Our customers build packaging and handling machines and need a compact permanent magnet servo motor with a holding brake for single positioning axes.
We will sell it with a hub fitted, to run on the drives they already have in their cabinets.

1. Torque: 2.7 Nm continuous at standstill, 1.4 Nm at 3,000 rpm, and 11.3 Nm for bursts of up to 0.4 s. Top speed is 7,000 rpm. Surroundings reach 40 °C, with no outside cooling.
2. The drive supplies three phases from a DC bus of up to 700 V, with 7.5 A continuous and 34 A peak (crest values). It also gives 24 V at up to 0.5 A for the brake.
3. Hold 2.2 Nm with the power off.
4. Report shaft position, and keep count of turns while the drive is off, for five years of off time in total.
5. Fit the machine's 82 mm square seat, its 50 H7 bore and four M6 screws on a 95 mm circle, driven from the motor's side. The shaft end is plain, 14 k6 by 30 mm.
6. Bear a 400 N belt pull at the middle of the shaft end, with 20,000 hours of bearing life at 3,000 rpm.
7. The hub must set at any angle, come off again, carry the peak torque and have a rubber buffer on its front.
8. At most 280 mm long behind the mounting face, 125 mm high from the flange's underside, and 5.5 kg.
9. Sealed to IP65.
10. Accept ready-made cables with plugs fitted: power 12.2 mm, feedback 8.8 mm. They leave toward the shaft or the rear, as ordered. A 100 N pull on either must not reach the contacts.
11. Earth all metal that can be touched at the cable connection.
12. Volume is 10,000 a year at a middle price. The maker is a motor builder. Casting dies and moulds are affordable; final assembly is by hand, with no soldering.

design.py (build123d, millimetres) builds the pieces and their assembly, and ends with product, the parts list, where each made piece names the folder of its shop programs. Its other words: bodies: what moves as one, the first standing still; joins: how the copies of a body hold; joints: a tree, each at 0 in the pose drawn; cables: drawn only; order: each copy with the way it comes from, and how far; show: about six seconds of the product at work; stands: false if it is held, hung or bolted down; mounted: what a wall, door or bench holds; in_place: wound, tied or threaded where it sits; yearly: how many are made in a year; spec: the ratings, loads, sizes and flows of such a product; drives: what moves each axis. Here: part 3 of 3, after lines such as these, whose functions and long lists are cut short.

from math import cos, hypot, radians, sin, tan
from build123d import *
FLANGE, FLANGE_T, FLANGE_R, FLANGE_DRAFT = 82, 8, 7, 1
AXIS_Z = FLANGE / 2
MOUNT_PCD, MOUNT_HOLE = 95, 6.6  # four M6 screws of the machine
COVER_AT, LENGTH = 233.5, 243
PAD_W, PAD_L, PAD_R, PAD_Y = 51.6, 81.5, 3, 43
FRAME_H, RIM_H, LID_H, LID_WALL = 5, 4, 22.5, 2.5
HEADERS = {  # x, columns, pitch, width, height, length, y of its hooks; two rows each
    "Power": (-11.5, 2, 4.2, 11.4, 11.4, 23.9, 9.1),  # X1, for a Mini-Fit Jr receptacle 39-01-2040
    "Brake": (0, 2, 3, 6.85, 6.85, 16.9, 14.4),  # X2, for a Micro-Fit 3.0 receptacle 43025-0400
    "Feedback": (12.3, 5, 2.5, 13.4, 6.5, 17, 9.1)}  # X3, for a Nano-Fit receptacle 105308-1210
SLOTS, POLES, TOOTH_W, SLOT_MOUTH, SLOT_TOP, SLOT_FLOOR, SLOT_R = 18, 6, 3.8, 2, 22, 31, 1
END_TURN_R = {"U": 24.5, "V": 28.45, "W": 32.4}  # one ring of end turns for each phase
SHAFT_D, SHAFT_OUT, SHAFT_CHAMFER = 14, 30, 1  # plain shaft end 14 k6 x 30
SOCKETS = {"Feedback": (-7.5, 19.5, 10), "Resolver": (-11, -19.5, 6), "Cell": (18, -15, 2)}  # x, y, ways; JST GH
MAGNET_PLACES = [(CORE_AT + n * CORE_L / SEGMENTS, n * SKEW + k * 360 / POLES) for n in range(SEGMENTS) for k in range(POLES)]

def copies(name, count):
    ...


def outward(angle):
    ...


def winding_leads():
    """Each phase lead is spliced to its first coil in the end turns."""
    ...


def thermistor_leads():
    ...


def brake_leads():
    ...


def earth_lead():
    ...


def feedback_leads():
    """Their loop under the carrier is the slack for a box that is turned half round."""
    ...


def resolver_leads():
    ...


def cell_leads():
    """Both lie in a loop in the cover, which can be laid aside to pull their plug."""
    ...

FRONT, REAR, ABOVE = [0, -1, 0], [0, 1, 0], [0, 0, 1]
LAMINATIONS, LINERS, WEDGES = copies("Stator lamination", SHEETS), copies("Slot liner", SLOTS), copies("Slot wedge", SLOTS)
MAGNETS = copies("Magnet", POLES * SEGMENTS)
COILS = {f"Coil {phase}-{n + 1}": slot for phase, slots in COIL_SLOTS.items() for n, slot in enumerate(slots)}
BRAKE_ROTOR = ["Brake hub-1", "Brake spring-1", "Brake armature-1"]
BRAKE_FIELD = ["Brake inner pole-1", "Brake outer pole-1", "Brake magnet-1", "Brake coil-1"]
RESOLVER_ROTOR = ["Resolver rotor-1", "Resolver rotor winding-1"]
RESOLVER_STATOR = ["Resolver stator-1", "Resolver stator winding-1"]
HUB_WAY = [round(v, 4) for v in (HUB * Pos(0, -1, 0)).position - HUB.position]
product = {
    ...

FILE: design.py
    "joins": [
        *[[a, b, "glue"] for a, b in zip(LAMINATIONS, LAMINATIONS[1:])],  # bonding varnish
        # The housing is shrunk on over retaining compound, which carries the torque when heat eases the fit
        *[[sheet, "Stator housing-1", "press"] for sheet in LAMINATIONS],
        *[[name, LAMINATIONS[0], "glue"] for name in LINERS],  # impregnating resin, to every sheet
        *[[name, strips[(first + side) % SLOTS], "glue"] for name, first in COILS.items()
          for side in (0, SLOTS // POLES) for strips in (LINERS, WEDGES)],
        *[[name, f"Coil {phase}-{n + 1}", "glue"] for phase in END_TURN_R for name in copies(f"Phase paper {phase}", 2) for n in range(3)],
        ["Thermistor-1", "Coil U-1", "glue"],
        *[[name, "Shaft-1", "press"] for name in ("Rotor sleeve-1", *copies("Balance ring", 2), "Front bearing inner ring-1",
                                                  "Rear bearing inner ring-1", "Brake hub-1")],  # the sleeve is shrunk on hot
        *[[name, other, "glue"] for name in MAGNETS + copies("Balance ring", 2) for other in ("Rotor sleeve-1", "Rotor band-1")],
        ["Lead guard-1", "Brake outer pole-1", "glue"],
        ["Front retaining ring-1", "Shaft-1", "snap"],
        ["Rear bearing outer ring-1", "Rear housing-1", "press"],
        ["Resolver nut-1", "Shaft-1", "glue"], ["Hub screw-1", "Clamp hub-1", "glue"],  # thread locker, since the shaft reverses
        *[[name, "Brake inner pole-1", "glue"] for name in copies("Brake screw", 3)],  # thread locker
        ["Shaft seal-1", "Front flange-1", "press"],
        ["Dowel-1", "Front flange-1", "press"], ["Dowel-2", "Rear housing-1", "press"], ["Brake dowel-1", "Rear housing-1", "press"],
        *[[f"{name} header-1", "Terminal carrier-1", "snap"] for name in HEADERS],
        ["Cell pad-1", "Cell clip-1", "glue"],
        *[[f"{name} socket-1", "Feedback board-1", "solder"] for name in SOCKETS],
        *[[f"{name} plug-1", f"{name} socket-1", "press"] for name in SOCKETS],  # each plug latches
        ["Rating plate-1", "Stator housing-1", "glue"],
        ["Clamp hub-1", "Shaft-1", "clamp"], ["Buffer ring-1", "Clamp hub-1", "glue"]],
    "joints": [{"name": "shaft", "type": "hinge", "on": "frame", "moves": "rotor", "at": [0, 0, AXIS_Z], "axis": FRONT}],
    # All nine coils drive all the magnets; 2.7 Nm holds at standstill and falls to 1.4 Nm at 3000 rpm
    "drives": [{"joint": "shaft", "by": ["Coil U-1", "Magnet-1"], "rated": 2.7, "peak": 11.3, "speed": 7000 * 6, "brake": True}],
    # Supply, all from the separate drive:
    #   three phases from a bus of up to 700 V DC, 7.5 A at standstill and 34 A at peak (crest values): X1.1 to X1.3,
    #     three 1.5 mm2 leads, coils U, V, W in star; the pins carry 5.3 A rms for good, and 24 A rms for the 0.4 s of a peak
    #   protective earth: X1.4, a long pin that mates first, 1.5 mm2 lead, earth lug on the rear housing; from there through
    #     machined, unpainted faces to frame, lid and cable clamp, and through the serrated washers to lid and entry plates
    #   24 V 0.34 A from the drive's brake output: X2.1 and X2.2, brake coil; without it the brake holds
    #   thermistor: X2.3 and X2.4, to the drive's temperature input
    #   8 V 20 mA, data bus, resolver excitation, sine and cosine: X3, ten leads, feedback board; six leads on to the resolver
    #   3.6 V from the cell, under 20 uA: two leads, then a resistor and a low-leakage diode against charging, turn counter on the board
    # Fuses, overcurrent trip and stop circuit are in the drive; a stop takes away the torque and the brake's supply.
    # The leads come with crimped pins, which click into the headers outside the box; the headers then snap onto the carrier.
    "cables": [*winding_leads(), *thermistor_leads(), *brake_leads(), earth_lead(), *feedback_leads(), *resolver_leads(), *cell_leads()],
    "order": [
        {"group": "stator", "steps": [
            {"put": LAMINATIONS[:1]},
            *[{"put": [sheet], "from": REAR, "travel": 5} for sheet in LAMINATIONS[1:]],
            {"put": LINERS, "from": REAR, "travel": 90},
            # The coils are drawn in together with their wedges; each ring of end turns is then formed and taped.
            {"put": WEDGES, "from": REAR, "travel": 90},
            *[{"put": [name], "in_place": "wound"} for phase in END_TURN_R
              for name in copies(f"Coil {phase}", 3) + copies(f"Phase paper {phase}", 2)],
            {"put": ["Thermistor-1"], "from": REAR, "travel": 10}]},
        {"group": "stator housing", "steps": [
            {"put": ["Stator housing-1"]},
            {"put": ["@stator"], "from": REAR, "travel": 130}]},
        {"group": "brake field", "steps": [
            {"put": BRAKE_FIELD},
            {"put": ["Lead guard-1"], "from": FRONT, "travel": 30}]},
        {"group": "rotor", "steps": [
            {"put": ["Shaft-1"]},
            {"put": ["Balance ring-1"], "from": REAR, "travel": 180},
            {"put": ["Rotor sleeve-1"], "from": REAR, "travel": 180},
            *[{"put": [name], "from": outward(angle), "travel": 15} for name, (_, angle) in zip(MAGNETS, MAGNET_PLACES)],
            {"put": ["Balance ring-2"], "from": REAR, "travel": 100},
            {"put": ["Rotor band-1"], "in_place": "wound"},
            {"put": ["Front bearing inner ring-1", "Front bearing outer ring-1"], "from": FRONT, "travel": 60},
            {"put": ["Front retaining ring-1"], "from": FRONT, "travel": 50},
            {"put": BRAKE_ROTOR, "from": REAR, "travel": 75},  # pressed on by the hub's own rear face
            {"put": ["Brake shim-1"], "from": REAR, "travel": 40}]},
        {"group": "rear housing", "steps": [
            {"put": ["Rear housing-1"]},
            {"put": ["Dowel-2", "Housing O-ring-1"], "from": FRONT, "travel": 15},
            {"put": ["Rear bearing inner ring-1", "Rear bearing outer ring-1"], "from": FRONT, "travel": 55},
            {"put": ["Brake dowel-1"], "from": FRONT, "travel": 45},
            {"put": ["Bearing shim-1"], "from": FRONT, "travel": 45},
            {"put": ["@brake field"], "from": FRONT, "travel": 45},
            {"put": copies("Brake screw", 3), "from": REAR, "travel": 70},
            {"put": ["@rotor"], "from": FRONT, "travel": 80},  # a sleeve backs the inner ring from behind
            {"put": ["Bearing spacer-1"], "from": REAR, "travel": 50},
            {"put": RESOLVER_STATOR + RESOLVER_ROTOR, "from": REAR, "travel": 50},
            {"put": ["Resolver nut-1"], "from": REAR, "travel": 30},  # the brake's gap is gauged now, through the front window
            {"put": copies("Resolver clamp", 3), "from": REAR, "travel": 40},
            {"put": copies("Resolver screw", 3), "from": REAR, "travel": 45}]},
        {"group": "board", "steps": [
            {"put": ["Feedback board-1"]},
            {"put": [f"{name} socket-1" for name in SOCKETS], "from": REAR, "travel": 10}]},
        {"group": "clip", "steps": [
            {"put": ["Cell clip-1"]},
            {"put": ["Cell pad-1"], "from": REAR, "travel": 10}]},
        {"group": "cover", "steps": [
            {"put": ["Rear cover-1"]},
            {"put": ["Cover O-ring-1", "Cell-1"], "from": FRONT, "travel": 25},
            {"put": ["@clip"], "from": FRONT, "travel": 10},
            {"put": copies("Clip screw", 2), "from": FRONT, "travel": 15}]},
        {"group": "lid", "steps": [
            {"put": ["Box lid-1"]},
            *[{"put": [name], "from": FRONT, "travel": 15} for name in copies("Grommet", 2)],
            {"put": ["Clamp piece-1"], "from": FRONT, "travel": 15},
            {"put": ["Entry plate-1"], "from": FRONT, "travel": 15},
            {"put": copies("Plate screw", 2), "from": FRONT, "travel": 20}]},
        {"group": "hub", "steps": [
            {"put": ["Clamp hub-1"]},
            {"put": ["Buffer ring-1"], "from": FRONT, "travel": 10}]},
        {"put": ["Front flange-1"]},
        {"put": ["Dowel-1", "Flange O-ring-1", "Wave spring-1", *copies("Thread insert", 4)], "from": REAR, "travel": 25},
        {"put": ["@stator housing"], "from": REAR, "travel": 25},
        # On the last 60 mm the stator's leads are fed into the guard's ducts and drawn up through the front window.
        {"put": ["@rear housing"], "from": REAR, "travel": 190},
        {"put": copies("Tie screw", 4), "from": REAR, "travel": 240},
        {"put": ["Shaft seal-1"], "from": FRONT, "travel": 45},
        {"put": ["@board"], "from": REAR, "travel": 25},
        {"put": copies("Board screw", 3), "from": REAR, "travel": 25},
        {"put": [f"{name} plug-1" for name in SOCKETS], "from": REAR, "travel": 20},
        {"put": ["@cover"], "from": REAR, "travel": 20},
        {"put": copies("Cover screw", 4), "from": REAR, "travel": 20},
        {"put": ["Earth lug-1", "Box gasket-1"], "from": ABOVE, "travel": 10},
        {"put": ["Earth washer-1"], "from": ABOVE, "travel": 10},
        {"put": ["Earth screw-1"], "from": ABOVE, "travel": 15},
        {"put": ["Box frame-1"], "from": ABOVE, "travel": 15},
        {"put": ["Terminal carrier-1"], "from": ABOVE, "travel": 20},
        {"put": copies("Carrier screw", 2), "from": ABOVE, "travel": 30},
        {"put": [f"{name} header-1" for name in HEADERS], "from": ABOVE, "travel": 20},
        {"put": ["Cable saddle-1"], "from": ABOVE, "travel": 15},
        {"put": ["Saddle screw-1"], "from": ABOVE, "travel": 20},
        {"put": ["Box gasket-2"], "from": ABOVE, "travel": 15},
        {"put": ["@lid"], "from": ABOVE, "travel": 25},
        {"put": copies("Lid screw", 4), "from": ABOVE, "travel": 40},
        {"put": ["Rating plate-1"], "from": [1, 0, 0], "travel": 10},
        {"put": ["@hub"], "from": FRONT, "travel": 35},
        {"put": ["Hub screw-1"], "from": HUB_WAY, "travel": 35}],
    "show": [{"move": {"shaft": 90}, "seconds": 0.8}, {"move": {"shaft": -90}, "seconds": 1.2},
             {"move": {"shaft": 1080}, "seconds": 2.5, "steady": True}, {"move": {"shaft": 720}, "seconds": 1.5}],
    "stands": False,
    "mounted": ["Front flange-1"],
    "spec": {"grams": 4730,
             "size": [FLANGE, LENGTH + SHAFT_OUT, AXIS_Z + PAD_Y + FRAME_H + LID_H], "ip": 65,
             "loads": [{"joint": "shaft", "newton_metres": 11.3},
                       {"on": "Shaft-1", "newtons": 400, "way": [0, 0, -1], "at": [0, -SHAFT_OUT / 2, AXIS_Z]}],
             "mates": [["Front flange-1", f"PCD {MOUNT_PCD}"]]},
}
